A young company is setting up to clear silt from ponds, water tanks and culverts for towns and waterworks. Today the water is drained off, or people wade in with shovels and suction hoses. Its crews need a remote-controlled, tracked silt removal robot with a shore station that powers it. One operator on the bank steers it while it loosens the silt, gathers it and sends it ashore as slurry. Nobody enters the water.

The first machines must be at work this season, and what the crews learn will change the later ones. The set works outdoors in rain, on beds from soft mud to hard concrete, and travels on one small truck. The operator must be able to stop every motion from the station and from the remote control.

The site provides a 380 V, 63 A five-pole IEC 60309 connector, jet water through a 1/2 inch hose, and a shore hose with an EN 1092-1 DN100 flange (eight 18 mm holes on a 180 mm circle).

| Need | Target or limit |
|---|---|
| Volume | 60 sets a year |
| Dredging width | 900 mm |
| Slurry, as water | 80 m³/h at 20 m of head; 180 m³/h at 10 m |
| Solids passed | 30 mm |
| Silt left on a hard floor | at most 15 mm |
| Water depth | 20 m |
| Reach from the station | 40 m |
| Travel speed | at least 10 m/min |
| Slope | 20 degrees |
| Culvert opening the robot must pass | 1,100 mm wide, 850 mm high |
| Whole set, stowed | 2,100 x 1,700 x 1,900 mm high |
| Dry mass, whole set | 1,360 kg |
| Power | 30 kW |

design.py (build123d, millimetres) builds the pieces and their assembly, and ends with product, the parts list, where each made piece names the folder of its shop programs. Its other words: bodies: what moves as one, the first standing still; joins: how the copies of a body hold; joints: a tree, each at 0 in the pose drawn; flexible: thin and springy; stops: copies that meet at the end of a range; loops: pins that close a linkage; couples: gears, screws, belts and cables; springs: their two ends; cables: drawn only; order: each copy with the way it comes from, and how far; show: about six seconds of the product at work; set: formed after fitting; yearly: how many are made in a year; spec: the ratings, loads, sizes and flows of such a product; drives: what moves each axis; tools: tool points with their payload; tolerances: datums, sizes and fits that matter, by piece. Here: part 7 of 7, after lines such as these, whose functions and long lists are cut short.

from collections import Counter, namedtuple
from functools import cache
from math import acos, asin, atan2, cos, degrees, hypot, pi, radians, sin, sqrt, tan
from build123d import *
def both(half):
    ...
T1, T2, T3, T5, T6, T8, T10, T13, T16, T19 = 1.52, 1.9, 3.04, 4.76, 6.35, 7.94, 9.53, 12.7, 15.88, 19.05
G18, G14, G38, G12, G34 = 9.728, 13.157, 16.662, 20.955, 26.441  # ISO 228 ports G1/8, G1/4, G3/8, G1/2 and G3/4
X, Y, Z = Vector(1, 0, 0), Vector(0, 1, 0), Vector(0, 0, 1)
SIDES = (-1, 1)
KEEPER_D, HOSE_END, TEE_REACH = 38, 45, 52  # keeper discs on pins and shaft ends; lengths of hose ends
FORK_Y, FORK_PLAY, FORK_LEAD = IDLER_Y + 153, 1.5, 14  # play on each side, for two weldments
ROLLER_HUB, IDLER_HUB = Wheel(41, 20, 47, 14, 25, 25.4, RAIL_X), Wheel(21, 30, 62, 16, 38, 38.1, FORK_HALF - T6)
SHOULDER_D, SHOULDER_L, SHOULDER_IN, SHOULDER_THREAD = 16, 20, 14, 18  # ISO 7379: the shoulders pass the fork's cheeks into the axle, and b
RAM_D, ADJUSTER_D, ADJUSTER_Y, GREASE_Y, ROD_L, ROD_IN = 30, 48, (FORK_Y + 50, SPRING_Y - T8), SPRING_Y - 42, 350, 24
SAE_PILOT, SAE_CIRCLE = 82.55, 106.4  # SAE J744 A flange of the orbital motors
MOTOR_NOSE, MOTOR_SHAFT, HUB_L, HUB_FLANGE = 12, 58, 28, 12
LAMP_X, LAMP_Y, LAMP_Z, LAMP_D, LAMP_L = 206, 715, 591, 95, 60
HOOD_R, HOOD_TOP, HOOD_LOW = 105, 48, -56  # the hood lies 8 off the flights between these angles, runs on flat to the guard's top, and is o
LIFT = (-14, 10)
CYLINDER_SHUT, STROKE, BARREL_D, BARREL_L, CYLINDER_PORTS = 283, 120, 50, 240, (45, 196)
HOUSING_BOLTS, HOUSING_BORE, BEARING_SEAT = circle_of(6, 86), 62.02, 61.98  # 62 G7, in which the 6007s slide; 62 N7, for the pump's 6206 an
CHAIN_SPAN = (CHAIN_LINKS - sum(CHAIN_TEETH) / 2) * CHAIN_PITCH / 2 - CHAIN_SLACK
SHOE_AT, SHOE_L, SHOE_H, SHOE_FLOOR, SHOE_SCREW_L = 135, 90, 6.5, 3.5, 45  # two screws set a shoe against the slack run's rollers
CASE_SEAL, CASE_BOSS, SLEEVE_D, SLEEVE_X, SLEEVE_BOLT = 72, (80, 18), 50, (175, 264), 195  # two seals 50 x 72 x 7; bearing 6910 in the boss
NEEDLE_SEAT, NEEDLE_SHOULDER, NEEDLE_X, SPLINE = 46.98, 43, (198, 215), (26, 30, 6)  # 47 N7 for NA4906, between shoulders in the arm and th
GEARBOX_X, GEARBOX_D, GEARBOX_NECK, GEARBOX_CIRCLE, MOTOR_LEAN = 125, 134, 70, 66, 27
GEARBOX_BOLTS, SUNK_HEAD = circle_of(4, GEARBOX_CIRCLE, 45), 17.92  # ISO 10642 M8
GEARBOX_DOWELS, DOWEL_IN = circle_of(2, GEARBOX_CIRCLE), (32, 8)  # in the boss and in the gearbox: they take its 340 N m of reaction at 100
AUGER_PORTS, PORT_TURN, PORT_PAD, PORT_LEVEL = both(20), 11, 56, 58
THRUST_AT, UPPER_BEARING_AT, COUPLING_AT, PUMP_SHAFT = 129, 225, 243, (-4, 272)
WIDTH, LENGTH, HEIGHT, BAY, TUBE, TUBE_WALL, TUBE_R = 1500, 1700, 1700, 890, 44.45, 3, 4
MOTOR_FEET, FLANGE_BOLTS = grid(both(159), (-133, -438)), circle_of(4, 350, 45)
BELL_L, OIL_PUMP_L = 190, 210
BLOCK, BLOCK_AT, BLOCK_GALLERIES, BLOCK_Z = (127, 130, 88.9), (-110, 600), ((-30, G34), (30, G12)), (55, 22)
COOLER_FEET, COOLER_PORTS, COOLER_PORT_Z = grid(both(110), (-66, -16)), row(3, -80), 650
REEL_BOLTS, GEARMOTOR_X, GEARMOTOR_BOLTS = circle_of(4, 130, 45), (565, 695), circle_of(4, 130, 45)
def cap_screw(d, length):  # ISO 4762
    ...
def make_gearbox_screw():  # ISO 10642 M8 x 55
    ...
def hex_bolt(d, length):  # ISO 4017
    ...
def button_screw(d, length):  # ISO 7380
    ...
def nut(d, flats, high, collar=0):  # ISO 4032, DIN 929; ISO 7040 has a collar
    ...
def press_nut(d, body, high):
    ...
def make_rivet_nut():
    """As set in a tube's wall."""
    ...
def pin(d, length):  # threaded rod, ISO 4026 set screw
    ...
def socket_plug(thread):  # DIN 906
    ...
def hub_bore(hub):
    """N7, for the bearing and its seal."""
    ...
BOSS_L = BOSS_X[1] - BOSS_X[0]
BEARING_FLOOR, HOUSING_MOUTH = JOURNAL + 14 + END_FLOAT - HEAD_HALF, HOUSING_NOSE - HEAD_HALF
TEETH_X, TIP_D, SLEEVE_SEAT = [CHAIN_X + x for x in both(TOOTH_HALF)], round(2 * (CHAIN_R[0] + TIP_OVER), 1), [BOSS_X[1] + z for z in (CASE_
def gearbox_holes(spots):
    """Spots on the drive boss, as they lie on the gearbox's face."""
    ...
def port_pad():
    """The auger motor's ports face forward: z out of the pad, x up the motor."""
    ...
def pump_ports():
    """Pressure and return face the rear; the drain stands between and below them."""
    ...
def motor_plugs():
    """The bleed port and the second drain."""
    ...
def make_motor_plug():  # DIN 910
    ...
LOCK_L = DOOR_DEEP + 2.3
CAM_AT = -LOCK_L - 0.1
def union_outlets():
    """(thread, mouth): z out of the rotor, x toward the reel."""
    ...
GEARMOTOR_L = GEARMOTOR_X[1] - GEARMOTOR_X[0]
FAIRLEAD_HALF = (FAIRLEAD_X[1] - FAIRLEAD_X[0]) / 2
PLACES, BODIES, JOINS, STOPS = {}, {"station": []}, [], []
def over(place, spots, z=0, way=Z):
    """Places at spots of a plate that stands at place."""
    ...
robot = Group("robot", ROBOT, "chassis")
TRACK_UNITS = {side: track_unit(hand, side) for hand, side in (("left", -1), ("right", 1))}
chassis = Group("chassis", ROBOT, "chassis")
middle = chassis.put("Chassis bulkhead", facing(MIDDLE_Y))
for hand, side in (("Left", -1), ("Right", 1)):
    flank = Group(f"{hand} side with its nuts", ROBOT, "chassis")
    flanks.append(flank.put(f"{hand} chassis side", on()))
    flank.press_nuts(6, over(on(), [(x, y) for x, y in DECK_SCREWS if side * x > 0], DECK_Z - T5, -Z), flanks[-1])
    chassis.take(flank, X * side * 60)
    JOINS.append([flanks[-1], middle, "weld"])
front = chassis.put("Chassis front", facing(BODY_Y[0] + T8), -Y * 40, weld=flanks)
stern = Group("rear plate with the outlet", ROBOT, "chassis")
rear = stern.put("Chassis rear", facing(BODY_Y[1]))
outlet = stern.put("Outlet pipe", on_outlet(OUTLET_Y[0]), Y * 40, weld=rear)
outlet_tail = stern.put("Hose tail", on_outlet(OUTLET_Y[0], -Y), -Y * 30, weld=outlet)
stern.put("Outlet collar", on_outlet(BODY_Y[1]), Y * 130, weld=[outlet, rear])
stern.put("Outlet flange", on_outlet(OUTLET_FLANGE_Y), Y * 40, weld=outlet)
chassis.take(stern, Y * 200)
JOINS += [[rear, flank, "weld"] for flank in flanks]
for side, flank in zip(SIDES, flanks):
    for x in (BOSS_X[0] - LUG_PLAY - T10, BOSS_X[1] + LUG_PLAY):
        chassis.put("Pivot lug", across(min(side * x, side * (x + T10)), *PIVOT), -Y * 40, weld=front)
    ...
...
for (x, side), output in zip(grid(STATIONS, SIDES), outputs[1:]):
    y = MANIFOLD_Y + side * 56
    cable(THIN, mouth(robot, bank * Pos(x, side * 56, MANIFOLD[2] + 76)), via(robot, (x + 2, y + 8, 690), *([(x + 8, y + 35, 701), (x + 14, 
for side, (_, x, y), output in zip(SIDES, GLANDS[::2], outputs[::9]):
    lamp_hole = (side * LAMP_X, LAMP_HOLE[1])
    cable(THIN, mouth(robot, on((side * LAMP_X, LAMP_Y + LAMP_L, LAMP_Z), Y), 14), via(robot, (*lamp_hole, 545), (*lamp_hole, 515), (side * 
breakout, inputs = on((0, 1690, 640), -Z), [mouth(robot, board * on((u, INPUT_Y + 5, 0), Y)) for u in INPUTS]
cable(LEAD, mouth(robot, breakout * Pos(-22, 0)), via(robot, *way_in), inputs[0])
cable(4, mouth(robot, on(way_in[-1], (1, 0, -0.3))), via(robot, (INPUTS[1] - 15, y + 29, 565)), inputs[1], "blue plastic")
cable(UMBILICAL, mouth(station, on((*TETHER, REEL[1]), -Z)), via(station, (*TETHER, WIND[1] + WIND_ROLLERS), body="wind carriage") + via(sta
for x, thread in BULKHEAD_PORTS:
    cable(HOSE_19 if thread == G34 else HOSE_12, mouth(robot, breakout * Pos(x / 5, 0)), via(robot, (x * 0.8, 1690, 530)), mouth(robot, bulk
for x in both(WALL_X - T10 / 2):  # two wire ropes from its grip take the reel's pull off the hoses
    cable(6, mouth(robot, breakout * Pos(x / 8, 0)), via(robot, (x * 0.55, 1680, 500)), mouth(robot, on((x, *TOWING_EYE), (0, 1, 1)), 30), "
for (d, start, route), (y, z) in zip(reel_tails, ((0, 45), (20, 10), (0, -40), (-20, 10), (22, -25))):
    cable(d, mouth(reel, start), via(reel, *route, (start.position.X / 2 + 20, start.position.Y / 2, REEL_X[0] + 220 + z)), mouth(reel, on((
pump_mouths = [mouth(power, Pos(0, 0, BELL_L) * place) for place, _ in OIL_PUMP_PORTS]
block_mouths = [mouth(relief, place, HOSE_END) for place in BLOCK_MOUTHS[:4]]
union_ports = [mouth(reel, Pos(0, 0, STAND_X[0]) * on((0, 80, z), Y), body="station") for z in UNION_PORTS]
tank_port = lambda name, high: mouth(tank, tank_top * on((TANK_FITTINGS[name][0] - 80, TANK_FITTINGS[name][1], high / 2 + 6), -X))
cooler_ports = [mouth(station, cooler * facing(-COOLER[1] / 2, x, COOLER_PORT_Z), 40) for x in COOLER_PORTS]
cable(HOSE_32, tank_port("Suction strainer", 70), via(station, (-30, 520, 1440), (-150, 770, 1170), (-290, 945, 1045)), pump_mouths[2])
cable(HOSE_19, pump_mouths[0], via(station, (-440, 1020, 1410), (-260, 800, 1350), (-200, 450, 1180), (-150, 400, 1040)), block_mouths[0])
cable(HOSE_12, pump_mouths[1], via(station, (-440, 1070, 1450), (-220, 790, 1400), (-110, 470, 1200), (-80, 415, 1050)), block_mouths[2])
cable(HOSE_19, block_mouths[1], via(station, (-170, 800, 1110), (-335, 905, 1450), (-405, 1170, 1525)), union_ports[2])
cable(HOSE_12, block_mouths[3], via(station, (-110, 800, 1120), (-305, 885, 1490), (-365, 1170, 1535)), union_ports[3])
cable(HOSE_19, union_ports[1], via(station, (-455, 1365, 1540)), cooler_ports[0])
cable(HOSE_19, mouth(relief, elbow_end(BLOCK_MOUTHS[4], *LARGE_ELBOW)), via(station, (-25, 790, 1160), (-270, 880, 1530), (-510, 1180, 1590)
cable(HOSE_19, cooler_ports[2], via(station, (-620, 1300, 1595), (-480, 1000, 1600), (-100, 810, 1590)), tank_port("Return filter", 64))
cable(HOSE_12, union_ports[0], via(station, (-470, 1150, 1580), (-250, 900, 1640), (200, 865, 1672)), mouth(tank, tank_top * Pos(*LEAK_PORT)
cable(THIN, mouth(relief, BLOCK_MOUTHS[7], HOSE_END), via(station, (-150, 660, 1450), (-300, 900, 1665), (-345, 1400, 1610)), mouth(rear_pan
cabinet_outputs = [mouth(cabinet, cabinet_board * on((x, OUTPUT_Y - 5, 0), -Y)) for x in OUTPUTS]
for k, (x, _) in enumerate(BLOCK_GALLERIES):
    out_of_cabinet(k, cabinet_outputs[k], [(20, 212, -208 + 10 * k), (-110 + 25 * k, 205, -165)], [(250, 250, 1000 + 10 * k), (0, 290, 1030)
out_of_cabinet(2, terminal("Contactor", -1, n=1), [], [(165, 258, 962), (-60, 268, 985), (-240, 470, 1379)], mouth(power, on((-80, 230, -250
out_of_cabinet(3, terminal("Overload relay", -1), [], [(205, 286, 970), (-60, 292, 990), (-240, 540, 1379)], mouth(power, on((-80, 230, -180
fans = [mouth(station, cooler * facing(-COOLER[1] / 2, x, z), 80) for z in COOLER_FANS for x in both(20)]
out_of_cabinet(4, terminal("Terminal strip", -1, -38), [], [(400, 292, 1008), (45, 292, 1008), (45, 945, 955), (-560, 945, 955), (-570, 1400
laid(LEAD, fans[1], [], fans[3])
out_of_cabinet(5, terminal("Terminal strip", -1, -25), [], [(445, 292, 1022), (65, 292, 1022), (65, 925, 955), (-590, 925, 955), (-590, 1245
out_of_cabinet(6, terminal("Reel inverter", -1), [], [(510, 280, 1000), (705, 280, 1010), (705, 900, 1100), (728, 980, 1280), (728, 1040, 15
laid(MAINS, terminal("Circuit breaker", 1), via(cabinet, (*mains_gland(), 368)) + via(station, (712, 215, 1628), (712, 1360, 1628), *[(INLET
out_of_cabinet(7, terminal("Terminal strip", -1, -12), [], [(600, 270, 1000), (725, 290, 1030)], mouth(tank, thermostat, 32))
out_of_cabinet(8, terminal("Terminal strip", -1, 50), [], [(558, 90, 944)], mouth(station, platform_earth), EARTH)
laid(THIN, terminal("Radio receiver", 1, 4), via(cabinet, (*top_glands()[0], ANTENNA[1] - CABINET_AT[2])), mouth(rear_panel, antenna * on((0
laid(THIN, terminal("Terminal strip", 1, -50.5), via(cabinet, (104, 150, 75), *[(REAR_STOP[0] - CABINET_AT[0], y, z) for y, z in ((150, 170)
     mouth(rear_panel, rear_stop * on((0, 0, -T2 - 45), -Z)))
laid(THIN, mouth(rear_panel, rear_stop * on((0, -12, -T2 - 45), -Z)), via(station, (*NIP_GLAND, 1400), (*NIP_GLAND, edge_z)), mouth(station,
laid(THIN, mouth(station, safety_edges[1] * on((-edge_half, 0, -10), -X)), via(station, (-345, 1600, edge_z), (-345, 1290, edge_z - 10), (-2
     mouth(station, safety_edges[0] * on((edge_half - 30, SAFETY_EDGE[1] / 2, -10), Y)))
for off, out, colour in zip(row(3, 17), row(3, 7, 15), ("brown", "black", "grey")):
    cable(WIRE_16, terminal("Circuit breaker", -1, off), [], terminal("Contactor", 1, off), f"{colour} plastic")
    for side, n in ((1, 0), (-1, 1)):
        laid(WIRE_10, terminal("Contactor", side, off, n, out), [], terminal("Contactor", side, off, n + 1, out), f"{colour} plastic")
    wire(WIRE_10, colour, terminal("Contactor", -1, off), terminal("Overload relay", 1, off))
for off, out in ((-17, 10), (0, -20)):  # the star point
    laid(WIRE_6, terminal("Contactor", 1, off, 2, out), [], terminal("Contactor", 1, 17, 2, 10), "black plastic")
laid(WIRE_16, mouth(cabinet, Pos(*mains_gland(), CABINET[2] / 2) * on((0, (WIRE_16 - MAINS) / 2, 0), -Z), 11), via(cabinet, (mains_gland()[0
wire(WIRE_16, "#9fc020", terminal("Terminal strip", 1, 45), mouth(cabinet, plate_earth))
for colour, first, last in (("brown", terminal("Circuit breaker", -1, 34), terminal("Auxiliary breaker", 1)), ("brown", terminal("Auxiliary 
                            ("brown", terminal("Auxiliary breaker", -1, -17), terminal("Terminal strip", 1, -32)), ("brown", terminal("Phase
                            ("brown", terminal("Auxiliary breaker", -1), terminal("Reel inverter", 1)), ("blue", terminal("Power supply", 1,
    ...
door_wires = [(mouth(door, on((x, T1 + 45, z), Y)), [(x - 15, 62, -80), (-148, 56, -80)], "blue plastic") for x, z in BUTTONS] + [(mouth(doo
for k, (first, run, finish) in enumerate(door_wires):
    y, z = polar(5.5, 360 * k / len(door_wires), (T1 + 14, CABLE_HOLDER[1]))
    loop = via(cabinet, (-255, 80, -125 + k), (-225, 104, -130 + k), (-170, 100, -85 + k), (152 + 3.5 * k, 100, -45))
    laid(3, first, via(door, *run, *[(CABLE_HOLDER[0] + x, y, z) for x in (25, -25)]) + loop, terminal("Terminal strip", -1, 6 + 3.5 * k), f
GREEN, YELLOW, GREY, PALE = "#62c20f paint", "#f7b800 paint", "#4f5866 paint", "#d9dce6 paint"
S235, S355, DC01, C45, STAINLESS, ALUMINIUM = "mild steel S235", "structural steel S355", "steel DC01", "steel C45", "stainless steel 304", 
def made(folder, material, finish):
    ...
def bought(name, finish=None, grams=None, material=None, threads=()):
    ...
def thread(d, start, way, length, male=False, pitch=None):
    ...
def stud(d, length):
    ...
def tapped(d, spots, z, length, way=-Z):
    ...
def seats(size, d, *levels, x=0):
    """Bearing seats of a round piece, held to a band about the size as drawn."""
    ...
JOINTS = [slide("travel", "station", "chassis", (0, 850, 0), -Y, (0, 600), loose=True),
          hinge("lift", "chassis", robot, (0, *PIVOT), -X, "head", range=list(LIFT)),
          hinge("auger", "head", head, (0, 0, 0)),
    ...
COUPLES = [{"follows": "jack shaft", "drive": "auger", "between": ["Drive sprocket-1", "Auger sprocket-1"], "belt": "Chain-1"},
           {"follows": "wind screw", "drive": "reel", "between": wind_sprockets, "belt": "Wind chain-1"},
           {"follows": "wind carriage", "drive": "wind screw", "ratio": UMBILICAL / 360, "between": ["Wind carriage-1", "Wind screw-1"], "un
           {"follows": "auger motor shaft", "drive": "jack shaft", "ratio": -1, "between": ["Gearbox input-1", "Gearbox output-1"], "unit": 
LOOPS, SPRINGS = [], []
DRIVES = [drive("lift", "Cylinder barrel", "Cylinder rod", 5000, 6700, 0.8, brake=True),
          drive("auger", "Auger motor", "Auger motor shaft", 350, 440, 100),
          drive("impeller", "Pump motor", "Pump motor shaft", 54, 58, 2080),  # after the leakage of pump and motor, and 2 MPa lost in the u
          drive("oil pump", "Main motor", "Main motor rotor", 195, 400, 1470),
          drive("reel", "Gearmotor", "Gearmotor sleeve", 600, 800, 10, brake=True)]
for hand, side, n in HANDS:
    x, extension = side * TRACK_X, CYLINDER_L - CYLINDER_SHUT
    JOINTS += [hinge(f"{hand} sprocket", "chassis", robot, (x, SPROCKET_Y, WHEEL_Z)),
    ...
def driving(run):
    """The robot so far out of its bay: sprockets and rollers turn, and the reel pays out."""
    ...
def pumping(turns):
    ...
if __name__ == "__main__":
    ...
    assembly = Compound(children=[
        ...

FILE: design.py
        *[at * cap_screw(8, 20) for at in PLACES["Hub screw, thread lock"]],  # Hub screw, thread lock
        *[at * cap_screw(8, 16) for at in PLACES["Impeller screw, thread lock"]],  # Impeller screw, thread lock
        *[at * hex_bolt(10, 30) for at in PLACES["Sprocket bolt, thread lock"]],  # Sprocket bolt, thread lock
        *[at * hex_bolt(10, 30) for at in PLACES["Reel bolt, thread lock"]],  # Reel bolt, thread lock
        *[at * make_gearbox_screw() for at in PLACES["Gearbox screw, thread lock"]],  # Gearbox screw, thread lock
        *[at * button_screw(8, 16) for at in PLACES["Keeper screw, thread lock"]],  # Keeper screw, thread lock
        *[at * button_screw(5, 10) for at in PLACES["Cam screw, thread lock"]],  # Cam screw, thread lock
        *[at * pin(10, 40) for at in PLACES["Motor stud"]],  # Motor stud
        *[at * pin(6, 6) for at in PLACES["Set screw"]],  # Set screw
        *[at * pin(8, SHOE_SCREW_L) for at in PLACES["Shoe screw"]],  # Shoe screw
        *[at * nut(8, 13, 6.8) for at in PLACES["Sealing nut M8"]],  # Sealing nut M8
        *[at * button_screw(3, 6) for at in PLACES["Button screw M3x6"]],  # Button screw M3x6
        *[at * button_screw(4, 10) for at in PLACES["Button screw M4x10"]],  # Button screw M4x10
        *[at * button_screw(4, 12) for at in PLACES["Button screw M4x12"]],  # Button screw M4x12
        *[at * button_screw(5, 16) for at in PLACES["Button screw M5x16"]],  # Button screw M5x16
        *[at * button_screw(6, 12) for at in PLACES["Button screw M6x12"]],  # Button screw M6x12
        *[at * button_screw(6, 16) for at in PLACES["Button screw M6x16"]],  # Button screw M6x16
        *[at * button_screw(6, 12) for at in PLACES["Guard screw"]],  # Guard screw
        *[at * hex_bolt(6, 16) for at in PLACES["Panel screw"]],  # Panel screw
        *[at * socket_plug(G12) for at in PLACES["Large plug"]],  # Large plug
        *[at * socket_plug(G14) for at in PLACES["Fill plug"]],  # Fill plug
        *[at * make_motor_plug() for at in PLACES["Motor plug"]],  # Motor plug
        *[at * socket_plug(G18) for at in PLACES["Small plug"]],  # Small plug
        *[at * nut(10, 16, 8.4, 3) for at in PLACES["Lock nut M10"]],  # Lock nut M10
        *[at * nut(12, 18, 10.8, 3.6) for at in PLACES["Lock nut M12"]],  # Lock nut M12
        *[at * nut(16, 24, 14.8, 4.8) for at in PLACES["Lock nut M16"]],  # Lock nut M16
        *[at * nut(20, 30, 18) for at in PLACES["Nut M20"]],  # Nut M20
        *[at * nut(10, 17, 8) for at in PLACES["Weld nut M10"]],  # Weld nut M10
        *[at * press_nut(4, 7.9, 2) for at in PLACES["Press nut M4"]],  # Press nut M4
        *[at * press_nut(6, 11, 4) for at in PLACES["Press nut M6"]],  # Press nut M6
        *[at * make_rivet_nut() for at in PLACES["Rivet nut"]],  # Rivet nut
    ])

product = {
    "name": "Tracked silt removal robot with hydraulic power station",
    "yearly": 60,
    "pieces": {
        "Base end rail": made("base_end_rail", S235, GREY),
        "Base side rail": made("base_side_rail", S235, GREY),
        "Bearer": made("bearer", S235, GREY),
        "Left post": made("left_post", S235, GREY),
        "Right post": made("right_post", S235, GREY),
        "End rail": made("end_rail", S235, GREY),
        "Side rail": made("side_rail", S235, GREY),
        "Floor plate": made("floor_plate", S235, "#5c5e61 paint"),
        "Platform": made("platform", S235, GREY),
        "Motor pad": made("motor_pad", S235, GREY),
        "Fairlead cheek": made("fairlead_cheek", S235, GREY),
        "Nip guard": made("nip_guard", S235, GREY),
        "Cabinet leg": made("cabinet_leg", S235, GREY),
        "Reel stand": made("reel_stand", S235, GREY),
        "Gearmotor bracket": made("gearmotor_bracket", S235, GREY),
        "Tank shell": made("tank_shell", S235, GREY),
        "Tank side": made("tank_side", S235, GREY),
        "Tank baffle": made("tank_baffle", S235, GREY),

        "Tank end": made("tank_end", S235, GREY),
        "Tank top": made("tank_top", S235, GREY),
        "Tank foot": made("tank_foot", S235, GREY),
        "Tank hatch": made("tank_hatch", S235, GREY),
        "Front panel": made("front_panel", DC01, YELLOW),
        "Rear panel": made("rear_panel", DC01, YELLOW),
        "Side panel": made("side_panel", DC01, YELLOW),
        "Roof": made("roof", DC01, YELLOW),
        "Roof hatch": made("roof_hatch", DC01, YELLOW),
        "Cabinet shell": made("cabinet_shell", DC01, PALE),
        "Cabinet top": made("cabinet_top", DC01, PALE),
        "Cabinet bottom": made("cabinet_bottom", DC01, PALE),
        "Cabinet front": made("cabinet_front", DC01, PALE),
        "Mounting plate": made("mounting_plate", DC01, PALE),
        "Door": made("door", DC01, PALE),
        "Door corner": made("door_corner", S235, PALE),
        "Door stop": made("door_stop", DC01, PALE),
        "Door seal": made("door_seal", "rubber EPDM", "black rubber"),
        "Cooler seal": made("cooler_seal", "rubber EPDM", "black rubber"),
        "Reel drum": made("reel_drum", S235, "#e0601a paint"),
        "Reel flange": made("reel_flange", S235, "#e0601a paint"),
        "Reel shaft": made("reel_shaft", "alloy steel 42CrMo4", "zinc steel"),
        "Reel hub": made("reel_hub", S355, "zinc steel"),
        "Hinge boss": made("hinge_boss", S235, PALE),
        "Hinge pin": bought("ISO2338 5x32"),
        "Relief block": made("relief_block", ALUMINIUM, "aluminium"),
        "Valve manifold": made("valve_manifold", ALUMINIUM, "aluminium"),
        "Hose bulkhead": made("hose_bulkhead", ALUMINIUM, "aluminium"),
        "Hatch gasket": made("hatch_gasket", "rubber NBR", "black rubber"),
        "Box gasket": made("box_gasket", "rubber NBR", "black rubber"),
        "Manifold gasket": made("manifold_gasket", "rubber NBR", "black rubber"),
        "Chain gasket": made("chain_gasket", "rubber NBR", "black rubber"),
        "Stub gasket": made("stub_gasket", "rubber NBR", "black rubber"),
        "Hood filler": made("hood_filler", "rubber NBR", "black rubber"),
        "Driver board": made("driver_board", "FR4", "green plastic"),
        "Frame web": made("frame_web", S235, GREEN),
        "Frame bulkhead": made("frame_bulkhead", S235, GREEN),
        "Frame inner plate": made("frame_inner_plate", S235, GREEN),
        "Frame outer plate": made("frame_outer_plate", S235, GREEN),
        "Frame pad": made("frame_pad", S235, GREEN),
        "Motor plate": made("motor_plate", S235, GREEN),
        "Motor rib": made("motor_rib", S235, GREEN),
        "Track skid": made("track_skid", STAINLESS, "stainless steel"),
        "Fork cheek": made("fork_cheek", S235, GREEN),
        "Fork back": made("fork_back", S235, GREEN),
        "Roller rail": made("roller_rail", S235, GREEN),
        "Roller": made("roller", C45, "black paint"),
        "Sprocket hub": made("sprocket_hub", C45, "black paint"),
        "Idler": made("idler", "ductile iron", "black paint"),
        "Sprocket": made("sprocket", "wear steel 450 HB", "black paint"),
        "Roller axle": made("roller_axle", "alloy steel 42CrMo4", "zinc steel"),
        "Idler axle": made("idler_axle", "alloy steel 42CrMo4", "zinc steel"),
        "Pivot pin": made("pivot_pin", "alloy steel 42CrMo4", "zinc steel"),
        "Cylinder pin": made("cylinder_pin", "alloy steel 42CrMo4", "zinc steel"),
        "Roller sleeve": made("roller_sleeve", STAINLESS, "stainless steel"),
        "Idler sleeve": made("idler_sleeve", STAINLESS, "stainless steel"),
        "Keeper": made("keeper", STAINLESS, "stainless steel"),
        "Spring seat": made("spring_seat", S355, GREEN),
        "Spring spigot": made("spring_spigot", S235, GREEN),
        "Clamp plate": made("clamp_plate", STAINLESS, "stainless steel"),
        "Water pipe": made("water_pipe", STAINLESS, "stainless steel"),
        "Spray bar": made("spray_bar", STAINLESS, "stainless steel"),
        "Pipe socket": made("pipe_socket", STAINLESS, "stainless steel"),
        "Auger stub": made("auger_stub", "stainless steel 420", "stainless steel"),
        "Auger drive shaft": made("auger_drive_shaft", "stainless steel 420", "stainless steel"),
        "Recoil spring": made("recoil_spring", "spring steel", "black paint"),
        "Chassis bulkhead": made("chassis_bulkhead", S235, GREEN),
        "Left chassis side": made("left_chassis_side", S235, GREEN),
        "Right chassis side": made("right_chassis_side", S235, GREEN),
        "Chassis front": made("chassis_front", S235, GREEN),
        "Chassis rear": made("chassis_rear", S235, GREEN),
        "Outlet pipe": made("outlet_pipe", S235, GREEN),
        "Outlet collar": made("outlet_collar", S235, GREEN),
        "Outlet flange": made("outlet_flange", S235, GREEN),
        "Pivot lug": made("pivot_lug", S235, GREEN),
        "Pivot brace": made("pivot_brace", S235, GREEN),
        "Cylinder lug": made("cylinder_lug", S235, GREEN),
        "Gusset": made("gusset", S235, GREEN),
        "Towing eye": made("towing_eye", S235, GREEN),
        "Deck": made("deck", S235, GREEN),
        "Box shell": made("box_shell", S235, GREEN),
        "Box end": made("box_end", S235, GREEN),
        "Box flange": made("box_flange", S235, GREEN),
        "Manifold backing": made("manifold_backing", S235, GREEN),
        "Lamp bracket": made("lamp_bracket", S235, "black paint"),
        "Hood shell": made("hood_shell", S235, GREEN),
        "Hood beam": made("hood_beam", S355, GREEN),
        "Hood end plate": made("hood_end_plate", S235, GREEN),
        "Hood lug": made("hood_lug", S235, GREEN),
        "Guard frame": made("guard_frame", S235, GREEN),
        "Guard": made("guard", S355, GREEN),
        "Pump seat": made("pump_seat", S235, GREEN),
        "Suction duct": made("suction_duct", S235, GREEN),
        "Duct end": made("duct_end", S235, GREEN),
        "Branch duct": made("branch_duct", S235, GREEN),
        "Scraper blade": made("scraper_blade", S355, GREEN),
        "Sill stay": made("sill_stay", S235, GREEN),
        "Arm rim": made("arm_rim", S235, GREEN),
        "Left arm plate": made("left_arm_plate", S235, GREEN),
        "Right arm plate": made("right_arm_plate", S235, GREEN),
        "Pivot boss": made("pivot_boss", S235, GREEN),
        "Drive boss": made("drive_boss", S235, GREEN),
        "Spray stand": made("spray_stand", S235, GREEN),
        "Spray shelf": made("spray_shelf", S235, GREEN),
        "Long drum": made("long_drum", S235, GREEN),
        "Short drum": made("short_drum", S235, GREEN),
        "Drum hub": made("drum_hub", S235, GREEN),
        "Left hand flight": made("left_hand_flight", S235, GREEN),
        "Right hand flight": made("right_hand_flight", S235, GREEN),
        "Auger bearing housing": made("auger_bearing_housing", S235, GREEN),
        "Housing shim": made("housing_shim", STAINLESS, "stainless steel"),
        "Grit collar": made("grit_collar", "acetal (POM)", "black plastic"),
        "Pivot bush": made("pivot_bush", "phosphor bronze", "bronze"),
        "Chain case": made("chain_case", ALUMINIUM, GREEN),
        "Chain cover": made("chain_cover", ALUMINIUM, GREEN),
        "Chain shoe": made("chain_shoe", "acetal (POM)", "white plastic"),
        "Pump coupling": made("pump_coupling", C45, "blackened steel"),
        "Volute": made("volute", "ductile iron", "#e8c000 paint"),
        "Impeller": made("impeller", "alloy steel 42CrMo4", "blackened steel"),
        "Wear plate": made("wear_plate", "wear steel 450 HB", "steel"),
        "Pump shaft": made("pump_shaft", "stainless steel 420", "stainless steel"),
        "Auger sprocket": made("auger_sprocket", "stainless steel 420", "stainless steel"),
        "Seal plate": made("seal_plate", C45, "#e8c000 paint"),
        "Bearing housing": made("bearing_housing", S355, "#e8c000 paint"),
        "Housing rib": made("housing_rib", S235, "#e8c000 paint"),
        "Seal housing": made("seal_housing", C45, "#8a8a90 paint"),
        "Stub flange": made("stub_flange", S235, "#e8c000 paint"),
        "Track": bought("rubber track 200 x 72 x 40 with steel cords and cores", "#2e2e30 rubber", 27000, "rubber NR"),
        "Track motor": bought("orbital hydraulic motor 315 cm3, 16 MPa, SAE A four-bolt flange, shaft 32", "black paint", 10000, "cast iron"),
        "Track motor shaft": bought("orbital hydraulic motor 315 cm3, 16 MPa, SAE A four-bolt flange, shaft 32", "steel", 1200, C45, tapped(8, [(0, 0)], MOTOR_NOSE + MOTOR_SHAFT, 20)),
        "Wheel bearing inner ring": bought("BEARING 6204"),
        "Wheel bearing outer ring": bought("BEARING 6204"),
        "Wheel seal": bought("pressure shaft seal BABSL 25 x 47 x 7 NBR, 5 bar, stainless spring", "black rubber", 15, "rubber NBR"),
        "Axle O-ring": bought("ORING 17.5x1.5"),
        "Idler bearing inner ring": bought("ball bearing 6206-2RS, 30 x 62 x 16", "steel", 70, "bearing steel 100Cr6"),
        "Idler bearing outer ring": bought("ball bearing 6206-2RS, 30 x 62 x 16", "steel", 130, "bearing steel 100Cr6"),
        "Idler seal": bought("pressure shaft seal BABSL 38 x 62 x 7 NBR, 5 bar, stainless spring", "black rubber", 22, "rubber NBR"),
        "Idler O-ring": bought("ORING 27.5x1.5"),
        "Auger seal": bought("pressure shaft seal BABSL 38 x 62 x 7 NBR, 5 bar, stainless spring", "black rubber", 22, "rubber NBR"),
        "Chain seal": bought("pressure shaft seal BABSL 50 x 72 x 7 NBR, 5 bar, stainless spring", "black rubber", 28, "rubber NBR"),
        "Auger bearing inner ring": bought("ball bearing 6007, 35 x 62 x 14", "steel", 50, "bearing steel 100Cr6"),
        "Auger bearing outer ring": bought("ball bearing 6007, 35 x 62 x 14", "steel", 105, "bearing steel 100Cr6"),
        "Thrust bearing inner ring": bought("angular contact ball bearing 7206, 30 x 62 x 16", "steel", 70, "bearing steel 100Cr6"),
        "Thrust bearing outer ring": bought("angular contact ball bearing 7206, 30 x 62 x 16", "steel", 130, "bearing steel 100Cr6"),
        "Upper bearing inner ring": bought("ball bearing 6206, 30 x 62 x 16", "steel", 70, "bearing steel 100Cr6"),
        "Upper bearing outer ring": bought("ball bearing 6206, 30 x 62 x 16", "steel", 130, "bearing steel 100Cr6"),
        "Needle bearing inner ring": bought("needle bearing NA4906, 30 x 47 x 17", "steel", 33, "bearing steel 100Cr6"),
        "Needle bearing outer ring": bought("needle bearing NA4906, 30 x 47 x 17", "steel", 68, "bearing steel 100Cr6"),
        "Tension rod": bought(f"ROD M20x{ROD_L}"),
        "Adjuster barrel": bought("grease cylinder for track tension, ram 30, stroke 55, with fill and bleed valve", "black paint", 1200, C45, tapped(20, [(0, 0)], ADJUSTER_Y[1] - FORK_Y - T10, ROD_IN + 2)),
        "Adjuster ram": bought("grease cylinder for track tension, ram 30, stroke 55, with fill and bleed valve", "chrome", 600, C45, stud(20, 32)),
        "Cylinder barrel": bought("double-acting hydraulic cylinder, bore 40, rod 25, stroke 120, 16 MPa", GREEN, 2100, S235, [thread(12, (0, 38, z), -Y, 12) for z in CYLINDER_PORTS]),
        "Cylinder rod": bought("double-acting hydraulic cylinder, bore 40, rod 25, stroke 120, 16 MPa", "chrome", 1000, C45, [thread(16, (0, 0, -40), Z, 16, True)]),
        "Cylinder rod eye": bought("double-acting hydraulic cylinder, bore 40, rod 25, stroke 120, 16 MPa", "#1470c8 paint", 400, C45, [thread(16, (0, 0, -40), Z, 19)]),
        "Banjo": bought("banjo hose end M12, 25 MPa", "brass", 90, S235, stud(12, 10)),
        "Lifting eye": bought("swivel lifting eye M8 with oval link, 300 kg", "stainless steel", 55, STAINLESS, stud(8, 12)),
        "Hose end": bought("hose end G1/2 with swivel nut and stud, 25 MPa", "zinc steel", 140, S235, stud(G12, 12)),
        "Small hose end": bought("hose end G3/8 with swivel nut and stud, 25 MPa", "zinc steel", 90, S235, stud(G38, 12)),
        "Large hose end": bought("hose end G3/4 with swivel nut and stud, 21 MPa", "zinc steel", 200, S235, stud(G34, 12)),
        "Tee hose end": bought("tee hose end G3/4 with swivel nut and stud, 21 MPa", "zinc steel", 280, S235, stud(G34, 12)),
        "Oil elbow": bought("elbow hose end with swivel nut G1/2, 25 MPa", "zinc steel", 140, S235, tapped(G12, [(0, 0)], 18, 10)),
        "Port adapter": bought("straight adapter G1/2, 25 MPa", "zinc steel", 70, S235, [*stud(G12, 12), thread(G12, (0, 0, 7), Z, 11, True)]),
        "Large port adapter": bought("straight adapter G3/4, 21 MPa", "zinc steel", 100, S235, [*stud(G34, 12), thread(G34, (0, 0, 7), Z, 11, True)]),
        "Large swivel elbow": bought("elbow hose end with swivel nut G3/4, 21 MPa", "zinc steel", 290, S235, tapped(G34, [(0, 0)], 18, 10)),
        "Water elbow": bought("weld-on elbow hose tail 1/2 inch", "stainless steel", 150, STAINLESS),
        "Water tail": bought("weld-on hose tail 1/2 inch", "stainless steel", 60, STAINLESS),
        "Large oil elbow": bought("elbow hose end G3/4, 21 MPa", "zinc steel", 290, S235, stud(G34, 12)),
        "Hose cuff": bought("cuff of the 4 inch slurry hose", "black rubber", 300, "rubber NBR"),
        "Hose tail": bought("weld-on barbed hose tail 4 inch", "steel", 900, S235),
        "Discharge bend": bought("weld bend EN 10253, 114.3 x 3, radius 102, ordered cut to 40 degrees", "#e8c000 paint", 590, S235),
        "Hose clamp": bought("bolt hose clamp 113 to 121", "stainless steel", 140, STAINLESS),
        "Window guard": bought("edge guard strip for 8 mm plate", "black rubber", 40, "rubber NBR"),
        "Slot guard": bought("edge guard strip for 5 mm plate", "black rubber", 65, "rubber NBR"),
        "Safety edge": bought("pressure-sensitive safety edge 24 V, normally closed, IP65, on its rail", "black plastic", 620, "PVC"),
        "Weld socket": bought("weld-in half socket G1/2 DIN 2986", "steel", 25, S235, tapped(G12, [(0, 0)], 0, 15)),
        "Circlip": {**bought("circlip DIN 471 30 x 1.5", "blackened steel", 3, "spring steel"), "flexible": True},
        "Housing circlip": {**bought("circlip DIN 472 62 x 2", "blackened steel", 12, "spring steel"), "flexible": True},
        "Grease nipple": bought("grease nipple DIN 71412 A M6", GREEN, 3, STAINLESS, stud(6, 5)),
        "Case bearing inner ring": bought("ball bearing 6910, 50 x 72 x 12", "steel", 80, "bearing steel 100Cr6"),
        "Case bearing outer ring": bought("ball bearing 6910, 50 x 72 x 12", "steel", 52, "bearing steel 100Cr6"),
        "Nozzle": bought("flat jet nozzle M10", "stainless steel", 20, STAINLESS, stud(10, 8)),
        "Clamp half": bought("pipe clamp half DIN 3015, 21.3", "#1f7f78 plastic", 15, "PP"),
        "Solenoid valve": bought("proportional 4/3 solenoid valve ISO 4401-03, 24 V 1.25 A, 31 MPa", "#1470c8 paint", 2000, "cast iron"),
        "Holding valve": bought("double pilot-operated check valve, 25 MPa", "zinc steel", 1500, S235, tapped(6, [(x, 0) for x in both(30)], 0, 14)),
        "Pressure compensator": bought("bladder pressure compensator 0.7 L, M20 x 1.5", "black plastic", 450, "PP", [thread(20, (0, 0, 0), -Z, 11, True, 1.5)]),
        "Earth lug": bought("ring cable lug M6, to 16 mm2", "tin", 6, "copper"),
        "Earth lock washer": bought("toothed lock washer DIN 6798 A M6", "zinc steel", 0.35, "spring steel"),
        "Press stud": bought("STUD M6x16"),
        "Weld stud": bought("weld stud M6 x 10 ISO 13918", "copper", 2.3, S235, [thread(6, (0, 0, 0.8), Z, 9.2, True)]),
        "Earth nut": bought("ISO4032 M6"),
        "Cable holder": bought("self-adhesive cable holder 20", "light grey plastic", 4, "PA6"),
        "Stand-off": bought("blind self-clinching stand-off M3 x 10", "stainless steel", 0.7, STAINLESS, tapped(3, [(0, 0)], 10, 7)),
        "Lamp housing": bought("underwater LED lamp 24 V 21 W, IP68, with cable gland", "stainless steel", 550, STAINLESS, [thread(6, (s * (LAMP_D / 2 + 1), 0, -35), -X * s, 12) for s in SIDES]),
        "Lamp face": bought("underwater LED lamp 24 V 21 W, IP68, with cable gland", "black plastic", 30, "PC"),
        "Lamp lenses": bought("underwater LED lamp 24 V 21 W, IP68, with cable gland", "#c8ccd0 plastic", 10, "PC"),
        "Gearbox": bought("bevel gearbox 1:1, size 134, shaft 35, 340 N m at 130 rpm", GREEN, 8500, "cast iron", tapped(10, [(x, 0) for x in both(SAE_CIRCLE / 2)], GEARBOX_NECK, 14) + [thread(8, spot, -Y, 15) for spot in gearbox_holes(GEARBOX_BOLTS)]),
        "Gearbox input": bought("bevel gearbox 1:1, size 134, shaft 35, 340 N m at 130 rpm", "steel", 440, C45),
        "Gearbox output": bought("bevel gearbox 1:1, size 134, shaft 35, 340 N m at 130 rpm", "steel", 1460, C45),
        "Gearbox dowel": bought("ISO2338 8x40"),
        "Auger motor": bought("orbital hydraulic motor 160 cm3, 16 MPa, SAE A two-bolt flange, shaft 25", "#2a86d0 paint", 6000, "cast iron", [thread(G12, place.position, -Plane(place).z_dir, 14) for place in over(port_pad(), [(0, y) for y in AUGER_PORTS])]),
        "Auger motor shaft": bought("orbital hydraulic motor 160 cm3, 16 MPa, SAE A two-bolt flange, shaft 25", "steel", 400, C45),
        "Drive sprocket": bought("sprocket ISO 606 16B, 10 hardened teeth, splined bore ISO 14 6 x 26 x 30, grooves 6.2 wide", "blackened steel", 650, C45),
        "Chain": bought("roller chain ISO 606 16B-1, 32 links", "blackened steel", 2200, C45),
        "Pump motor": bought("hydraulic piston motor 28 cm3, 16 MPa, with overrun check valve", "#3a383c paint", 6000, "cast iron", [thread(d, place.position, -Y, 14) for place, d in zip(pump_ports(), (G34, G34, G12))] + [thread(G18, place.position, -Plane(place).z_dir, 10) for place in motor_plugs()]),
        "Pump motor shaft": bought("hydraulic piston motor 28 cm3, 16 MPa, with overrun check valve", "steel", 400, C45),
        "Seal seat": bought("mechanical seal 30, silicon carbide faces", "dark grey plastic", 25, STAINLESS),
        "Seal head": bought("mechanical seal 30, silicon carbide faces", "stainless steel", 80, STAINLESS),
        "O-ring 58": bought("ORING 58.8x2"),
        "O-ring 66": bought("ORING 66.8x2"),
        "O-ring 63": bought("ORING 63x2"),
        "O-ring 72": bought("ORING 72x2"),
        "O-ring 82": bought("ORING 82x2"),
        "Pump key": bought("parallel key DIN 6885 A 8 x 7 x 22", "steel", 9, C45),
        "Reel key": bought("parallel key DIN 6885 A 10 x 8 x 140", "steel", 86, C45),
        "Main motor": bought("induction motor IEC 200L B35, 380 V 30 kW, 1470 rpm", "#55606e paint", 165000, "cast iron"),
        "Main motor rotor": bought("induction motor IEC 200L B35, 380 V 30 kW, 1470 rpm", "steel", 67000, C45),
        "Jaw coupling": bought("jaw coupling size 55, bores 55 and 25, with set screws", "steel", 6000, "cast iron"),
        "Bell housing": bought("bell housing 400 to SAE A", "aluminium", 7000, "aluminium A356", tapped(16, FLANGE_BOLTS, 18, 18) + tapped(10, [(x, 0) for x in both(SAE_CIRCLE / 2)], BELL_L, 18)),
        "Oil pump": bought("tandem gear pump 45 + 20 cm3, 16 MPa", "aluminium", 9000, ALUMINIUM),
        "Oil pump shaft": bought("tandem gear pump 45 + 20 cm3, 16 MPa", "steel", 600, C45),
        "Return filter": bought("tank-top return filter 100 L/min with indicator", "aluminium", 1800, ALUMINIUM),
        "Suction strainer": bought("tank-top suction strainer 100 L/min", "aluminium", 2200, ALUMINIUM),
        "Breather": bought("filler breather", "chrome", 300, S235),
        "Level gauge": bought("oil level and temperature gauge", "aluminium", 120, ALUMINIUM),
        "Gauge bolt": bought("hollow bolt M10 x 20 with sealing ring", "zinc steel", 21, S235, stud(10, 20)),
        "Relief cartridge": bought("solenoid unloading and relief cartridge 16 MPa, set to 14, 24 V 0.8 A", "black paint", 500, S235, stud(G34, 12)),
        "Pressure gauge": bought("panel pressure gauge 25 MPa, M12 x 1.5 at the back", "stainless steel", 300, STAINLESS, [thread(12, (0, 0, 0), -Z, 20, True, 1.5)]),
        "Oil cooler": bought("air-blast oil cooler 100 L/min, 0.4 kW/K, with two guarded fans 380 V 240 W", "aluminium", 24000, ALUMINIUM, tapped(8, COOLER_FEET, 0, 14, Z)),
        "Oil thermostat": bought("oil temperature switch G1/2, opens at 80 C, 24 V", "brass", 130, "brass C360", stud(G12, 12)),
        "Umbilical coil": bought("umbilical 50 m: four hydraulic hoses SAE 100R17, 21 MPa, and a cable", "black rubber", 125000, "rubber NBR"),
        "Rotary union": bought("foot-mounted rotary union, four passages 21 MPa, with slip ring", "zinc steel", 6500, S235),
        "Union rotor": bought("foot-mounted rotary union, four passages 21 MPa, with slip ring", "steel", 6600, C45, [thread(size, place.position, -Plane(place).z_dir, 14) for size, place in union_outlets()]),
        "Pillow block": bought("pillow block bearing UCP207", "#2f5f4f paint", 1200, "cast iron"),
        "Pillow block insert": bought("pillow block bearing UCP207", "steel", 300, "bearing steel 100Cr6", [thread(6, (0, 23.75, 20.5), -Y, 6.25)]),
        "Gearmotor": bought("self-locking worm gear motor 380 V 1.1 kW, 1:140, hollow shaft 35, with built-in slip clutch", "#1470c8 paint", 23000, ALUMINIUM, tapped(10, GEARMOTOR_BOLTS, GEARMOTOR_L, 20)),
        "Gearmotor sleeve": bought("self-locking worm gear motor 380 V 1.1 kW, 1:140, hollow shaft 35, with built-in slip clutch", "steel", 1000, C45),
        "Wind frame": bought("level wind with self-reversing lead screw, lead 60, stroke 660", "zinc steel", 4800, S235),
        "Wind screw": bought("level wind with self-reversing lead screw, lead 60, stroke 660", "steel", 8000, C45),
        "Wind carriage": bought("level wind with self-reversing lead screw, lead 60, stroke 660", "aluminium", 1800, ALUMINIUM),
        "Wind sprocket": bought("sprocket ISO 606 08B, 19 teeth, bore 35 with keyway", "blackened steel", 320, C45, [thread(6, (0, 26, 13), -Y, 8.5)]),
        "Wind chain": bought("roller chain ISO 606 08B-1, 88 links", "blackened steel", 780, C45),
        "Fairlead axle": bought("conveyor roller 60 x 740 with sealed bearings, 3 kN", "steel", 1800, S235, [thread(12, Z * side * FAIRLEAD_HALF, -Z * side, 20) for side in SIDES]),
        "Fairlead roller": bought("conveyor roller 60 x 740 with sealed bearings, 3 kN", "zinc steel", 3400, S235),
        "Mains inlet": bought("appliance inlet IEC 60309, 380 V 63 A, five poles", "red plastic", 600, "PA6"),
        "Antenna": bought("bulkhead whip antenna 433 MHz, M12 x 1.5", "black plastic", 30, "ABS", [thread(12, (0, 0, 0), -Z, 11, True, 1.5)]),
        "DIN rail": bought("DIN rail 35 x 7.5, 480 long", "zinc steel", 150, DC01),
        "Circuit breaker": bought("circuit breaker 63 A with 30 mA earth-leakage trip", "light grey plastic", 700, "PA6 V0"),
        "Auxiliary breaker": bought("circuit breaker 6 A, three poles", "light grey plastic", 350, "PA6 V0"),
        "End clamp": bought("end clamp for DIN rail", "light grey plastic", 12, "PA6 V0"),
        "Phase monitor": bought("phase monitor relay 380 V", "light grey plastic", 120, "PA6 V0"),
        "Power supply": bought("power supply 380 V to 24 V 20 A", "light grey plastic", 1500, "PA6 V0"),
        "Radio receiver": bought("radio receiver 433 MHz 24 V, RS-485, with stop relay", "light grey plastic", 350, "PA6 V0"),
        "Star-delta timer": bought("star-delta timer 24 V", "light grey plastic", 120, "PA6 V0"),
        "Stop relay": bought("emergency stop relay 24 V, three contacts 8 A", "yellow plastic", 200, "PA6 V0"),
        "Contactor": bought("contactor 40 A, coil 24 V", "light grey plastic", 900, "PA6 V0"),
        "Valve contactor": bought("contactor 25 A at 24 V DC, with mirror contact, coil 24 V", "light grey plastic", 480, "PA6 V0"),
        "Reel inverter": bought("frequency inverter 380 V 1.5 kW, RS-485, with safe torque off", "light grey plastic", 1000, "PA6 V0"),
        "Overload relay": bought("overload relay 28 to 40 A", "light grey plastic", 400, "PA6 V0"),
        "Terminal strip": bought("terminal strip 63 A with earth terminals and fuses", "light grey plastic", 400, "PA6 V0"),
        "Gland M12": bought("IP68 cable gland M12 x 1.5", "stainless steel", 14, STAINLESS, [thread(12, (0, 0, 0), -Z, 11, True, 1.5)]),
        "Gland nut M12": bought("gland lock nut M12 x 1.5", "stainless steel", 6, STAINLESS, [thread(12, (0, 0, 0), Z, 5, pitch=1.5)]),
        "Gland M16": bought("IP68 cable gland M16 x 1.5", "stainless steel", 22, STAINLESS, [thread(16, (0, 0, 0), -Z, 11, True, 1.5)]),
        "Gland nut M16": bought("gland lock nut M16 x 1.5", "stainless steel", 8, STAINLESS, [thread(16, (0, 0, 0), Z, 5, pitch=1.5)]),
        "Gland M20": bought("IP68 cable gland M20 x 1.5", "stainless steel", 36, STAINLESS, [thread(20, (0, 0, 0), -Z, 11, True, 1.5)]),
        "Gland nut M20": bought("gland lock nut M20 x 1.5", "stainless steel", 10, STAINLESS, [thread(20, (0, 0, 0), Z, 5, pitch=1.5)]),
        "Gland M32": bought("IP68 cable gland M32 x 1.5", "stainless steel", 85, STAINLESS, [thread(32, (0, 0, 0), -Z, 11, True, 1.5)]),
        "Gland nut M32": bought("gland lock nut M32 x 1.5", "stainless steel", 16, STAINLESS, [thread(32, (0, 0, 0), Z, 5, pitch=1.5)]),
        "Gland M40": bought("IP68 cable gland M40 x 1.5", "stainless steel", 150, STAINLESS, [thread(40, (0, 0, 0), -Z, 11, True, 1.5)]),
        "Gland nut M40": bought("gland lock nut M40 x 1.5", "stainless steel", 24, STAINLESS, [thread(40, (0, 0, 0), Z, 5, pitch=1.5)]),
        "Lamp grommet": bought("rubber grommet 14", "black rubber", 2, "rubber NBR"),
        "Hose grommet": bought("rubber grommet 120", "black rubber", 20, "rubber NBR"),
        "Slurry grommet": bought("rubber grommet 170", "black rubber", 29, "rubber NBR"),
        "Reel grommet": bought("rubber grommet 56", "black rubber", 10, "rubber NBR"),
        "Radio remote": bought("hand-held radio remote with two joysticks and stop button", "yellow plastic", 900, "ABS"),
        "Remote stop button": bought("hand-held radio remote with two joysticks and stop button", "red plastic", 20, "ABS"),
        "Button holder": bought("panel button 22 mm with legend plate", "black plastic", 15, "PA6", stud(22, 16)),
        "Red button": bought("panel button 22 mm with legend plate", "#d8283c plastic", 3, "PA6"),
        "Green button": bought("panel button 22 mm with legend plate", "#00a078 plastic", 3, "PA6"),
        "Selector knob": bought("panel button 22 mm with legend plate", "#26263a plastic", 5, "PA6"),
        "Stop mushroom": bought("panel button 22 mm with legend plate", "#d8283c plastic", 12, "PA6"),
        "Contact block": bought("contact block 24 V 6 A with its ring nut", "dark grey plastic", 25, "PA6", tapped(22, [(0, 0)], 16, 16)),
        "Lock housing": bought("flush cam lock for cabinets", "chrome", 70, "zinc", stud(22, LOCK_L)),
        "Lock barrel": bought("flush cam lock for cabinets", "chrome", 25, "zinc", tapped(5, [(0, 0)], CAM_AT - 2.9, 12, Z)),
        "Lock cam": bought("cam for a cabinet lock, square 8", "zinc steel", 18, DC01),
        "Lock nut": bought("lock nut M22 x 1.5", "zinc steel", 10, S235, tapped(22, [(0, 0)], 5, 5)),
        "Cap screw M5x50": bought("ISO4762 M5x50", "stainless steel"),
        "Cap screw M6x25": bought("ISO4762 M6x25", "stainless steel"),
        "Cap screw M6x45": bought("ISO4762 M6x45", "stainless steel"),
        "Cap screw M8x16": bought("ISO4762 M8x16", "stainless steel"),
        "Cap screw M8x20": bought("ISO4762 M8x20", "stainless steel"),
        "Cap screw M8x25": bought("ISO4762 M8x25", "stainless steel"),
        "Cap screw M8x30": bought("ISO4762 M8x30", "stainless steel"),
        "Cap screw M10x25": bought("ISO4762 M10x25", "stainless steel"),
        "Cap screw M12x50": bought("ISO4762 M12x50", "stainless steel"),
        "Hex bolt M6x50": bought("ISO4017 M6x50", "zinc steel"),
        "Hex bolt M10x20": bought("ISO4017 M10x20", "zinc steel"),
        "Hex bolt M12x20": bought("ISO4017 M12x20", "zinc steel"),
        "Hex bolt M12x30": bought("ISO4017 M12x30", "zinc steel"),
        "Hex bolt M12x40": bought("ISO4017 M12x40", "zinc steel"),
        "Hex bolt M16x35": bought("ISO4017 M16x35", "zinc steel"),
        "Hex bolt M16x60": bought("ISO4017 M16x60", "zinc steel"),
        "Housing bolt": bought("ISO4762 M6x20", GREEN),
        "Shear bolt, thread lock": bought("ISO4762 M12x70", "stainless steel"),
        "Axle screw, thread lock": bought("ISO4762 M10x25", "stainless steel"),
        "Shoulder screw, thread lock": bought("shoulder screw ISO 7379 16 x 20, M12", "stainless steel", 80, STAINLESS, [thread(12, (0, 0, -SHOULDER_L), -Z, SHOULDER_THREAD, True)]),
        "Hub screw, thread lock": bought("ISO4762 M8x20", "stainless steel"),
        "Impeller screw, thread lock": bought("ISO4762 M8x16", "stainless steel"),
        "Sprocket bolt, thread lock": bought("ISO4017 M10x30", "zinc steel"),
        "Reel bolt, thread lock": bought("ISO4017 M10x30", "zinc steel"),
        "Gearbox screw, thread lock": bought("ISO10642 M8x55", "stainless steel"),
        "Keeper screw, thread lock": bought("ISO7380 M8x16", "stainless steel"),
        "Cam screw, thread lock": bought("ISO7380 M5x10", "stainless steel"),
        "Motor stud": bought("ROD M10x40"),
        "Set screw": bought("ISO4026 M6x6"),
        "Shoe screw": bought("ISO4026 M8x45", "stainless steel"),
        "Sealing nut M8": bought("sealing lock nut M8", "stainless steel", 5, STAINLESS, tapped(8, [(0, 0)], 6.8, 6.8)),
        "Button screw M3x6": bought("ISO7380 M3x6", "stainless steel"),
        "Button screw M4x10": bought("ISO7380 M4x10", "stainless steel"),
        "Button screw M4x12": bought("ISO7380 M4x12", "stainless steel"),
        "Button screw M5x16": bought("ISO7380 M5x16", "stainless steel"),
        "Button screw M6x12": bought("ISO7380 M6x12", "stainless steel"),
        "Button screw M6x16": bought("ISO7380 M6x16", "stainless steel"),
        "Guard screw": bought("ISO7380 M6x12", "blackened steel"),
        "Panel screw": bought("ISO4017 M6x16", "zinc steel"),
        "Large plug": bought("socket plug G1/2 DIN 906, 25 MPa", "zinc steel", 22, S235, stud(G12, 10)),
        "Fill plug": bought("socket plug G1/4 DIN 906, 25 MPa", "zinc steel", 8, S235, stud(G14, 10)),
        "Motor plug": bought("hexagon head plug G1/8 DIN 910, 25 MPa", "zinc steel", 12, S235, stud(G18, 8)),
        "Small plug": bought("socket plug G1/8 DIN 906, 25 MPa", "zinc steel", 4, S235, stud(G18, 8)),
        "Lock nut M10": bought("ISO7040 M10"),
        "Lock nut M12": bought("ISO7040 M12"),
        "Lock nut M16": bought("ISO7040 M16"),
        "Nut M20": bought("ISO4032 M20"),
        "Weld nut M10": bought("weld nut DIN 929 M10", "steel", 11, S235, tapped(10, [(0, 0)], 8, 8)),
        "Press nut M4": bought("CLINCH M4"),
        "Press nut M6": bought("CLINCH M6"),
        "Rivet nut": {**bought("flat-head rivet nut M6", "zinc steel", 4, S235, tapped(6, [(0, 0)], -TUBE_WALL - 1.5, 7.5)), "set": True},
    },

    "bodies": BODIES,
    "joins": JOINS,
    "joints": JOINTS,
    "loops": LOOPS,
    "couples": COUPLES,
    "springs": SPRINGS,
    "stops": STOPS,
    "drives": DRIVES,
    "tools": [{"on": "Hood shell-1", "at": head.point((0, HOOD_R, 0)), "payload_kg": 40}],  # the silt in hood, pump and hose
    "tolerances": {**{name: seats("JS7", hub_bore(hub)[0][0], *both(hub.seat + hub.width / 2)) for name, hub in (("Roller", ROLLER_HUB), ("Idler", IDLER_HUB))},
                   **{name: seats("js6", 35, -7) for name in ("Auger stub", "Auger drive shaft")},
                   "Auger bearing housing": seats("JS7", HOUSING_BORE, BEARING_FLOOR - 7), "Auger sprocket": seats("js6", SLEEVE_D, SLEEVE_SEAT[0] + 6),
                   "Drive boss": {"features": seats("JS7", NEEDLE_SEAT, BOSS_L - 3)["features"] + [{"at": [x, y, BOSS_L / 2], "position": 0.03} for x, y in GEARBOX_DOWELS]},
                   "Chain case": seats("JS7", NEEDLE_SEAT, 3, x=CHAIN_SPAN),
                   "Seal housing": seats("JS7", BEARING_SEAT, THRUST_AT + 16), "Bearing housing": seats("JS7", BEARING_SEAT, UPPER_BEARING_AT + 8),
                   "Pump shaft": seats("js6", 30, THRUST_AT + 16, UPPER_BEARING_AT + 8)},
    "cables": CABLES,
    "order": station.steps,
    "show": [{"light": True, "move": {"lift": LIFT[1], "oil pump": 540}, "seconds": 0.8},
             {"move": {**driving(420), "oil pump": 1080}, "seconds": 1.6},
             {"move": {"lift": -8, **pumping(1.5)}, "seconds": 1.2},
             {"move": {**driving(560), **pumping(4)}, "seconds": 1.8, "steady": True},
             {"move": {"lift": 0, **pumping(5)}, "seconds": 0.8}],
    "spec": {"grams": 1360000, "size": [WIDTH, None, HEIGHT], "volts": 380, "watts": 30000, "use": "outdoor, wet", "mates": [["Outlet flange-1", "PCD 180"]],
             "flows": [{"of": "oil", "bar": 160, "bore": 12, **{end: relief.point((BLOCK_GALLERIES[0][0], side * (BLOCK[1] / 2 + HOSE_END - 3), BLOCK_Z[0])) for end, side in (("in", -1), ("out", 1))}}],
             # Oil at 16 MPa, 25 m of pump head, 20 m of water round the chain case; the tank breathes, and the valve box is compensated
             "loads": [{"in": name, "bar": bar} for name, bar in (("Valve manifold-1", 160), ("Relief block-1", 160), ("Volute-1", 2.5), ("Chain case-1", 2), ("Chain cover-1", 2),
                                                                  ("Tank hatch-1", 0.1), ("Tank top-1", 0.1), ("Deck-1", 0.3))]},
}
